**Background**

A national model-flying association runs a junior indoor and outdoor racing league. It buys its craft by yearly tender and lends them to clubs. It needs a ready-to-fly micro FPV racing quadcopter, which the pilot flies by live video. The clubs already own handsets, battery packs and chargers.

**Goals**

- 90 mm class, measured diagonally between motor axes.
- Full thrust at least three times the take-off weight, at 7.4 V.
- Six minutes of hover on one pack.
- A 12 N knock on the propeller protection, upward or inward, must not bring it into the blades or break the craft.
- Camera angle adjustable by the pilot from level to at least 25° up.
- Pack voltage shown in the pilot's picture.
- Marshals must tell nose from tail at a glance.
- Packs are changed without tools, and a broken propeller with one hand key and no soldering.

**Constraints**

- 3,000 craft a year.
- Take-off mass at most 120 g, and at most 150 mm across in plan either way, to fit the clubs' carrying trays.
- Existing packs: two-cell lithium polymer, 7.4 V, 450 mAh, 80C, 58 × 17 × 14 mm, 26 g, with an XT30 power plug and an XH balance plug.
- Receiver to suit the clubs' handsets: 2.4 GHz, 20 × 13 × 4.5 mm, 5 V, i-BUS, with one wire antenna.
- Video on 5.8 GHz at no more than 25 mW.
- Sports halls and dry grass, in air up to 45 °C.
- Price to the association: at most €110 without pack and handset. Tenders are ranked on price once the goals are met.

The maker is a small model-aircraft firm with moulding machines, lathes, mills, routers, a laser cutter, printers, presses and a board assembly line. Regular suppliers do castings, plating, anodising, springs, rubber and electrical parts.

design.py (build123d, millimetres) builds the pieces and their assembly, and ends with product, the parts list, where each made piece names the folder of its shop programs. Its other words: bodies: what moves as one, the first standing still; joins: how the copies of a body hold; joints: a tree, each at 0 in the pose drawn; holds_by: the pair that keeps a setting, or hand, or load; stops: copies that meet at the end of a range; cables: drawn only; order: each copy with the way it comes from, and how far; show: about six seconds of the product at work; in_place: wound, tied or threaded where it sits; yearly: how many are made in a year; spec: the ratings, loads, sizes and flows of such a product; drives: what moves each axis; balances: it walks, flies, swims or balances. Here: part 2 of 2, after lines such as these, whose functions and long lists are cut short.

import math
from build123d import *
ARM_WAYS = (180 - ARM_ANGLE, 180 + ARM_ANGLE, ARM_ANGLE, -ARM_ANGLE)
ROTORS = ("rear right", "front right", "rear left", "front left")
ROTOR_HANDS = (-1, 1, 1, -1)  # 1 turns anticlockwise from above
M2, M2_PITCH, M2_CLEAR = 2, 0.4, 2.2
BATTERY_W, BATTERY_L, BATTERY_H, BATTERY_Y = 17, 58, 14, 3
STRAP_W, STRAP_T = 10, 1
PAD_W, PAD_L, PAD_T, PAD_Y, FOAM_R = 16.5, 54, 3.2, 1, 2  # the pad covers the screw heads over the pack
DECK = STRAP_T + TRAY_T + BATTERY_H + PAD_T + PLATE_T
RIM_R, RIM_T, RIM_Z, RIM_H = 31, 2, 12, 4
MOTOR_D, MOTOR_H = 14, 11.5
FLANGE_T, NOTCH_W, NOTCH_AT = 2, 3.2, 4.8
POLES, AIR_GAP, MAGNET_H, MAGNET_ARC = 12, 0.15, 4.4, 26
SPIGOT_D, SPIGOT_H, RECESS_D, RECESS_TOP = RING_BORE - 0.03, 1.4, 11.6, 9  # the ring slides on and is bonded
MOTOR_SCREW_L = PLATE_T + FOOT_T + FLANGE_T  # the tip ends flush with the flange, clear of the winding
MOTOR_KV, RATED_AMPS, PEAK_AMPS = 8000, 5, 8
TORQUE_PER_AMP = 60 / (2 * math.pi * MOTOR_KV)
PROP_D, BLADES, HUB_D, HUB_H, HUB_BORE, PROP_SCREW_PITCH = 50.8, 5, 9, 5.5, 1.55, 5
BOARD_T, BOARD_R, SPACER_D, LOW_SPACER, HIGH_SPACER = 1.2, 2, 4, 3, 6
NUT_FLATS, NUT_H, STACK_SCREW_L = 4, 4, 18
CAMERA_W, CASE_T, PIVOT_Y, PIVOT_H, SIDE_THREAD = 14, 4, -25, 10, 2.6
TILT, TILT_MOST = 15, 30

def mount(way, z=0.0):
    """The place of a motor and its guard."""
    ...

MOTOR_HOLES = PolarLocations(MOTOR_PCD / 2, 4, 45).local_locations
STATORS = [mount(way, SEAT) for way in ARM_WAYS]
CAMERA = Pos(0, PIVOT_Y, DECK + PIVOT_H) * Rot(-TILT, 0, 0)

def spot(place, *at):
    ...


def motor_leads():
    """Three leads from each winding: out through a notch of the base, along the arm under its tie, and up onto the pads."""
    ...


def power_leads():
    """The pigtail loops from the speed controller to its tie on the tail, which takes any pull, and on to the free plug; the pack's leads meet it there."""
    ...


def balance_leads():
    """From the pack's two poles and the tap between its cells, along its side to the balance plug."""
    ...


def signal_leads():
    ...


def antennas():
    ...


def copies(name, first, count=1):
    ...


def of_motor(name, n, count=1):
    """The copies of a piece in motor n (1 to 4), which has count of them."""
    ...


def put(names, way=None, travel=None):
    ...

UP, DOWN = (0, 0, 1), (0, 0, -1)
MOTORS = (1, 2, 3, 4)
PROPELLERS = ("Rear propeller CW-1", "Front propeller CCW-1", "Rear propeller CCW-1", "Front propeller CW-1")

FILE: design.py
STATOR_PIECES = {"Motor base": 1, "Stator core": 1, "Stator winding": 1, "Bearing outer ring": 2}
ROTOR_PIECES = {"Bell cap": 1, "Rotor ring": 1, "Rotor magnet": POLES, "Motor shaft": 1, "Bearing inner ring": 2, "Thrust washer": 1, "E-clip": 1}


def motor_copies(n, counts):
    return [copy for name, count in counts.items() for copy in of_motor(name, n, count)]


def rotor_copies(n):
    return [*motor_copies(n, ROTOR_PIECES), PROPELLERS[n - 1], *of_motor("Propeller screw", n, 2)]


def locked_threads():
    """Each steel screw with the piece that it is locked in."""
    return [*[(screw, f"Motor base-{n}") for n in MOTORS for screw in of_motor("Motor screw", n, 4)],
            *[(screw, f"Bell cap-{n}") for n in MOTORS for screw in of_motor("Propeller screw", n, 2)],
            *zip(copies("Post screw", 1, 8), 2 * copies("Post", 1, 4)),
            *[(screw, "Camera case-1") for screw in copies("Tilt screw", 1, 2)]]


def arm_steps(n):
    """The guard drops on its pilot and peg, the motor into the guard's collar and onto its key; both are screwed fast before the next arm."""
    return [put(f"Guard-{n}", UP, 20), put(motor_copies(n, STATOR_PIECES | ROTOR_PIECES), UP, 20), put(of_motor("Motor screw", n, 4), DOWN, 8)]


def thread(start, end, male=False):
    return {"male": male, "d": M2, "pitch": M2_PITCH, "from": list(start), "to": list(end)}


def made(folder, material, finish, **more):
    return {"folder": folder, "material": material, "finish": finish, **more}


def bought(name, finish, material, grams, **more):
    return {"bought": name, "finish": finish, "material": material, "grams": grams, **more}


CARBON, RED, YELLOW, PURPLE = "#1f211f plastic", "#d8261e anodised aluminium", "#d4dc28 plastic", "#b42f86 plastic"
MOTOR = f"brushless outrunner motor 1104, {MOTOR_KV} rpm/V, 7.4 V {PEAK_AMPS} A, balanced"
CAMERA_UNIT = "FPV camera 600 TVL with 5.8 GHz 25 mW transmitter, 5 V 1.2 W"

product = {
    "name": "Micro FPV racing quadcopter",
    "yearly": 3000,
    "pieces": {
        "Bottom plate": made("bottom_plate", "phenolic laminate", CARBON),
        "Top plate": made("top_plate", "phenolic laminate", CARBON),
        "Post": made("post", "aluminium 6061-T6", RED),
        "Guard": made("guard", "PA6", "white plastic"),
        "Tail bar": made("tail_bar", "PC", "white plastic"),
        "Nose bar": made("nose_bar", "PC", "white plastic"),
        # The propellers' polycarbonate is tinted and translucent
        "Rear propeller CW": made("propeller_cw", "PC", YELLOW),
        "Front propeller CW": made("propeller_cw", "PC", PURPLE),
        "Rear propeller CCW": made("propeller_ccw", "PC", YELLOW),
        "Front propeller CCW": made("propeller_ccw", "PC", PURPLE),
        "Camera cradle": made("camera_cradle", "TPU", "#f0432a plastic"),
        "Speed controller": made("speed_controller", "FR4", "black plastic"),
        "Flight controller": made("flight_controller", "FR4", "black plastic"),
        "Battery pad": made("battery_pad", "foam", "black rubber"),
        "Battery tray": made("battery_tray", "FR4", "black plastic"),
        "Receiver tape": made("receiver_tape", "foam", "black rubber"),
        "Motor base": bought(MOTOR, RED, "aluminium 6061-T6", 0.65, threads=[thread(spot(hole, 0, 0, 0), spot(hole, 0, 0, FLANGE_T)) for hole in MOTOR_HOLES]),
        "Bell cap": bought(MOTOR, RED, "aluminium 6061-T6", 0.8,
                           threads=[thread((0, side * PROP_SCREW_PITCH / 2, MOTOR_H), (0, side * PROP_SCREW_PITCH / 2, RECESS_TOP)) for side in (-1, 1)]),
        "Rotor ring": bought(MOTOR, "blackened steel", "mild steel S235", 1.0),
        "Motor shaft": bought(MOTOR, "stainless steel", "stainless steel 420", 0.3),
        "Stator core": bought(MOTOR, "dark green paint", "electrical steel M270-35A", 1.05),
        "Stator winding": bought(MOTOR, "copper", "copper", 0.85),
        "Rotor magnet": bought(MOTOR, "nickel", "neodymium", 0.075),
        "Bearing outer ring": bought(MOTOR, "steel", "bearing steel 100Cr6", 0.1),
        "Bearing inner ring": bought(MOTOR, "steel", "bearing steel 100Cr6", 0.04),
        "Thrust washer": bought(MOTOR, "brass", "brass C260", 0.004),
        "E-clip": bought(MOTOR, "blackened steel", "spring steel", 0.012, flexible=True),
        "Post screw": {"bought": "ISO7045 M2x6", "finish": "blackened steel"},
        "Motor screw": bought("pan head screw M2 x 7", "blackened steel", "mild steel S235", 0.23, threads=[thread((0, 0, 0), (0, 0, -MOTOR_SCREW_L), male=True)]),
        "Stack screw": bought("nylon pan head screw M2 x 18", "black plastic", "PA6", 0.08, threads=[thread((0, 0, 0), (0, 0, -STACK_SCREW_L), male=True)]),
        "Tilt screw": {"bought": "ISO4762 M2x4", "finish": "blackened steel"},
        "Propeller screw": {"bought": "ISO4762 M2x8", "finish": "blackened steel"},
        "Low spacer": bought("nylon threaded spacer M2, 4 x 3", "black plastic", "PA6", 0.03, threads=[thread((0, 0, 0), (0, 0, LOW_SPACER))]),
        "High spacer": bought("nylon spacer 2.2 x 4 x 6", "black plastic", "PA6", 0.06),
        "Stack nut": bought("nylon hexagon spacer nut M2 x 4", "black plastic", "PA6", 0.05, threads=[thread((0, 0, 0), (0, 0, NUT_H))]),
        "Harness socket": bought("JST SH socket SM06B-SRSS-TB, 1 A", "#e6e2d6 plastic", "PA6", 0.15),
        "Harness plug": bought("JST SH plug SHR-06V-S, 1 A", "white plastic", "PA6", 0.08),
        "Camera socket": bought("JST SH socket BM04B-SRSS-TB, 1 A", "#e6e2d6 plastic", "PA6", 0.11),
        "Camera plug": bought("JST SH plug SHR-04V-S, 1 A", "white plastic", "PA6", 0.06),
        "Receiver socket": bought("JST SH socket BM03B-SRSS-TB, 1 A", "black plastic", "PA6", 0.09),
        "Receiver plug": bought("JST SH plug SHR-03V-S, 1 A", "black plastic", "PA6", 0.05),
        "USB socket": bought("micro USB B socket 47346-0001", "stainless steel", "stainless steel 304", 0.25),
        "Camera case": bought(CAMERA_UNIT, "black plastic", "ABS", 2.2,  # its two threads are brass inserts
                              threads=[thread((side * CAMERA_W / 2, 0, 0), (side * (CAMERA_W / 2 - SIDE_THREAD), 0, 0)) for side in (-1, 1)]),
        "Camera lens": bought(CAMERA_UNIT, "#56605e plastic", "glass", 0.05),
        "Camera boards": bought(CAMERA_UNIT, "#c4c6c2 plastic", "FR4", 2.2),
        "Receiver": bought("FlySky 2.4 GHz receiver in shrink sleeve, i-BUS, 5 V 30 mA", "dark grey plastic", "FR4", 1.2),
        # Like every racing pack it has no fuse or protection board; it is charged off the craft, through its balance plug
        "Battery": bought("lithium polymer battery 2S 7.4 V 450 mAh 80C", "dark grey plastic", "lithium polymer", 26),
        "Balance plug": bought("JST XH plug XHP-3, 3 A", "white plastic", "PA6", 0.2),
        "Battery strap": bought("hook-and-loop strap 10 x 130", "black fabric", "fabric", 0.8, flexible=True),
        "Power plug": bought("XT30U plug, male, 20 A, 40 A peak", "black plastic", "PA6", 0.9),
        "Battery plug": bought("XT30U plug, female, 20 A, 40 A peak", "black plastic", "PA6", 0.8),
        "Plug tie": bought("nylon cable tie 2 x 60", "black plastic", "PA6", 0.08, flexible=True),
        "Arm tie": bought("nylon cable tie 2 x 60", "black plastic", "PA6", 0.07, flexible=True),
    },
    "bodies": {"frame": [], **{f"{name} rotor": rotor_copies(n) for n, name in zip(MOTORS, ROTORS)},
               "camera": ["Camera case-1", "Camera lens-1", "Camera boards-1", *copies("Tilt screw", 1, 2)]},
    "joins": [*[[*pair, "glue"] for pair in locked_threads()],  # a dry thread-locking patch, which a key undoes and which spares the polycarbonate
              ["Harness socket-1", "Speed controller-1", "solder"],
              *[[socket, "Flight controller-1", "solder"] for socket in ("Harness socket-2", "Camera socket-1", "Receiver socket-1", "USB socket-1")],
              *[[f"{name} plug-{k}", f"{name} socket-{k}", "press"] for name, k in (("Harness", 1), ("Harness", 2), ("Camera", 1), ("Receiver", 1))],
              ["Battery plug-1", "Power plug-1", "press"],  # all five plugs hold by their sprung contacts, and pull out by hand
              *[["Camera cradle-1", post, "press"] for post in copies("Post", 1, 2)],
              ["Tail bar-1", "Guard-1", "press"], ["Tail bar-1", "Guard-3", "press"],  # tapered pins
              ["Nose bar-1", "Guard-2", "press"], ["Nose bar-2", "Guard-4", "press"],
              ["Battery tray-1", "Battery strap-1", "glue"],  # contact adhesive; the tray stays when the pack comes out
              ["Receiver tape-1", "Top plate-1", "glue"], ["Receiver-1", "Receiver tape-1", "glue"], ["Battery pad-1", "Bottom plate-1", "glue"],  # self-adhesive foam
              ["Battery strap-1", "Bottom plate-1", "tie"], ["Battery strap-1", "Battery-1", "tie"], ["Battery strap-1", "Balance plug-1", "tie"],  # closed by hook and loop
              *[[tie, "Bottom plate-1", "tie"] for tie in ("Plug tie-1", *copies("Arm tie", 1, 4))]],
    "joints": [*[{"name": name, "type": "hinge", "on": "frame", "moves": f"{name} rotor", "at": list(place.position), "axis": [0, 0, hand]}
                 for name, place, hand in zip(ROTORS, STATORS, ROTOR_HANDS)],
               {"name": "camera tilt", "type": "hinge", "on": "frame", "moves": "camera", "at": list(CAMERA.position), "axis": [-1, 0, 0],
                "range": [-TILT, TILT_MOST - TILT], "holds_by": ["Camera cradle-1", "Camera case-1"]}],
    "stops": [{"joint": "camera tilt", "at": at, "between": ["Camera case-1", "Camera cradle-1"]} for at in (-TILT, TILT_MOST - TILT)],
    # 42,000 rpm at the rated torque; the propeller's wash cools the motor, and only the bridge brakes it
    "drives": [{"joint": name, "by": [f"Stator core-{n}", of_motor("Rotor magnet", n, POLES)[0]],
                "rated": round(RATED_AMPS * TORQUE_PER_AMP, 4), "peak": round(PEAK_AMPS * TORQUE_PER_AMP, 4), "speed": 42000 * 6, "brake": False}
               for n, name in zip(MOTORS, ROTORS)],
    "balances": True,
    # Rails
    #   battery, 7.4 V (8.6 V full), 4.4 A in a hover, 27 A at full throttle and 32 A at the motors' peak: pack (36 A), XT30 plugs, red and black 20 AWG leads, speed controller; harness wires 1 and 2, flight controller
    #   5 V, 1 A: the flight controller's step-down converter or USB, each through a diode, so that USB can't reach the motors; feeds the overlay chip, the camera unit (240 mA) and the receiver (30 mA)
    #   3.3 V: one regulator on each board, for the processors and the gyro
    # Loads and inputs
    #   motors 1 to 4: a three-phase bridge of 12 A switches each, whose gates push-pull drivers swing through the pack's voltage; the motor's three 28 AWG leads; throttle by harness wires 3 to 6; braked and sensed through the same leads
    #   camera unit: 5 V, ground, video to the overlay chip and video back to the transmitter, by the 4-way plug
    #   receiver: 5 V, ground and i-BUS by the 3-way plug
    #   pack: the flight controller measures its voltage, and warns in the video when it runs low
    #   stop: the handset's arm switch or a lost signal stops all four bridges; the XT30 plug cuts the power
    "cables": [*motor_leads(), *power_leads(), *balance_leads(), *signal_leads(), *antennas()],
    "order": [put("Bottom plate-1"),
              *[step for n in MOTORS for step in arm_steps(n)],
              *[step for n in range(1, 5) for step in (put(f"Stack screw-{n}", DOWN, 18), put(f"Low spacer-{n}", UP, 16))],
              {"put": ["Battery strap-1"], "in_place": "threaded"},  # while the deck is bare; it hangs open until the pack is in
              {"group": "speed controller", "steps": [put("Speed controller-1"), put("Harness socket-1", UP, 5)]},
              put("@speed controller", UP, 16), put(copies("High spacer", 1, 4), UP, 12),
              {"put": copies("Arm tie", 1, 4), "in_place": "tied"},
              {"group": "flight controller", "steps": [put("Flight controller-1"), put(["Harness socket-2", "Camera socket-1", "Receiver socket-1", "USB socket-1"], UP, 5)]},
              put("@flight controller", UP, 10), put(copies("Stack nut", 1, 4), UP, 5),
              put(copies("Harness plug", 1, 2), (0, 1, 0), 6),
              put("Power plug-1", UP, 20), {"put": ["Plug tie-1"], "in_place": "tied"},
              *[step for n in range(1, 5) for step in (put(f"Post-{n}", UP, 20), put(f"Post screw-{n}", DOWN, 8))],
              {"group": "camera", "steps": [put(["Camera case-1", "Camera lens-1", "Camera boards-1"]), put("Camera cradle-1", DOWN, 20),
                                            put("Tilt screw-1", (-1, 0, 0), 10), put("Tilt screw-2", (1, 0, 0), 10)]},
              put("@camera", UP, 30), put("Camera plug-1", UP, 6),
              put(copies("Nose bar", 1, 2), UP, 12),
              {"group": "lid", "steps": [put("Top plate-1"), put("Receiver tape-1", DOWN, 5), put("Receiver-1", DOWN, 5)]},
              put("@lid", UP, 15), put(copies("Post screw", 5, 4), UP, 8), put("Receiver plug-1", UP, 6.5), put("Tail bar-1", UP, 12),
              put(list(PROPELLERS), UP, 20), put(copies("Propeller screw", 1, 8), UP, 10),
              {"put": ["Battery pad-1"], "path": [[0, 0, -PAD_T], [0, -PAD_L, 0]]}, put("Battery tray-1", DOWN, 10), put("Battery-1", (0, -1, 0), BATTERY_L), put("Balance plug-1", (0, 1, 0), STRAP_W),
              put("Battery plug-1", (1, 0, 0), 7)],
    "show": [{"move": {"camera tilt": -TILT}, "seconds": 0.6}, {"move": {"camera tilt": TILT_MOST - TILT}, "seconds": 0.9},
             {"move": {name: 360 for name in ROTORS}, "seconds": 1.5},
             {"move": {name: 2520 for name in ROTORS}, "seconds": 3, "steady": True}],
    "spec": {"grams": 109, "size": [135, 119, None], "volts": 7.4, "watts": 32, "run_hours": 0.1,
             "loads": [{"on": "Guard-1", "newtons": 12, "way": list(UP), "at": list(spot(mount(ARM_WAYS[0], DECK), RIM_R, 0, RIM_Z))}]},
}
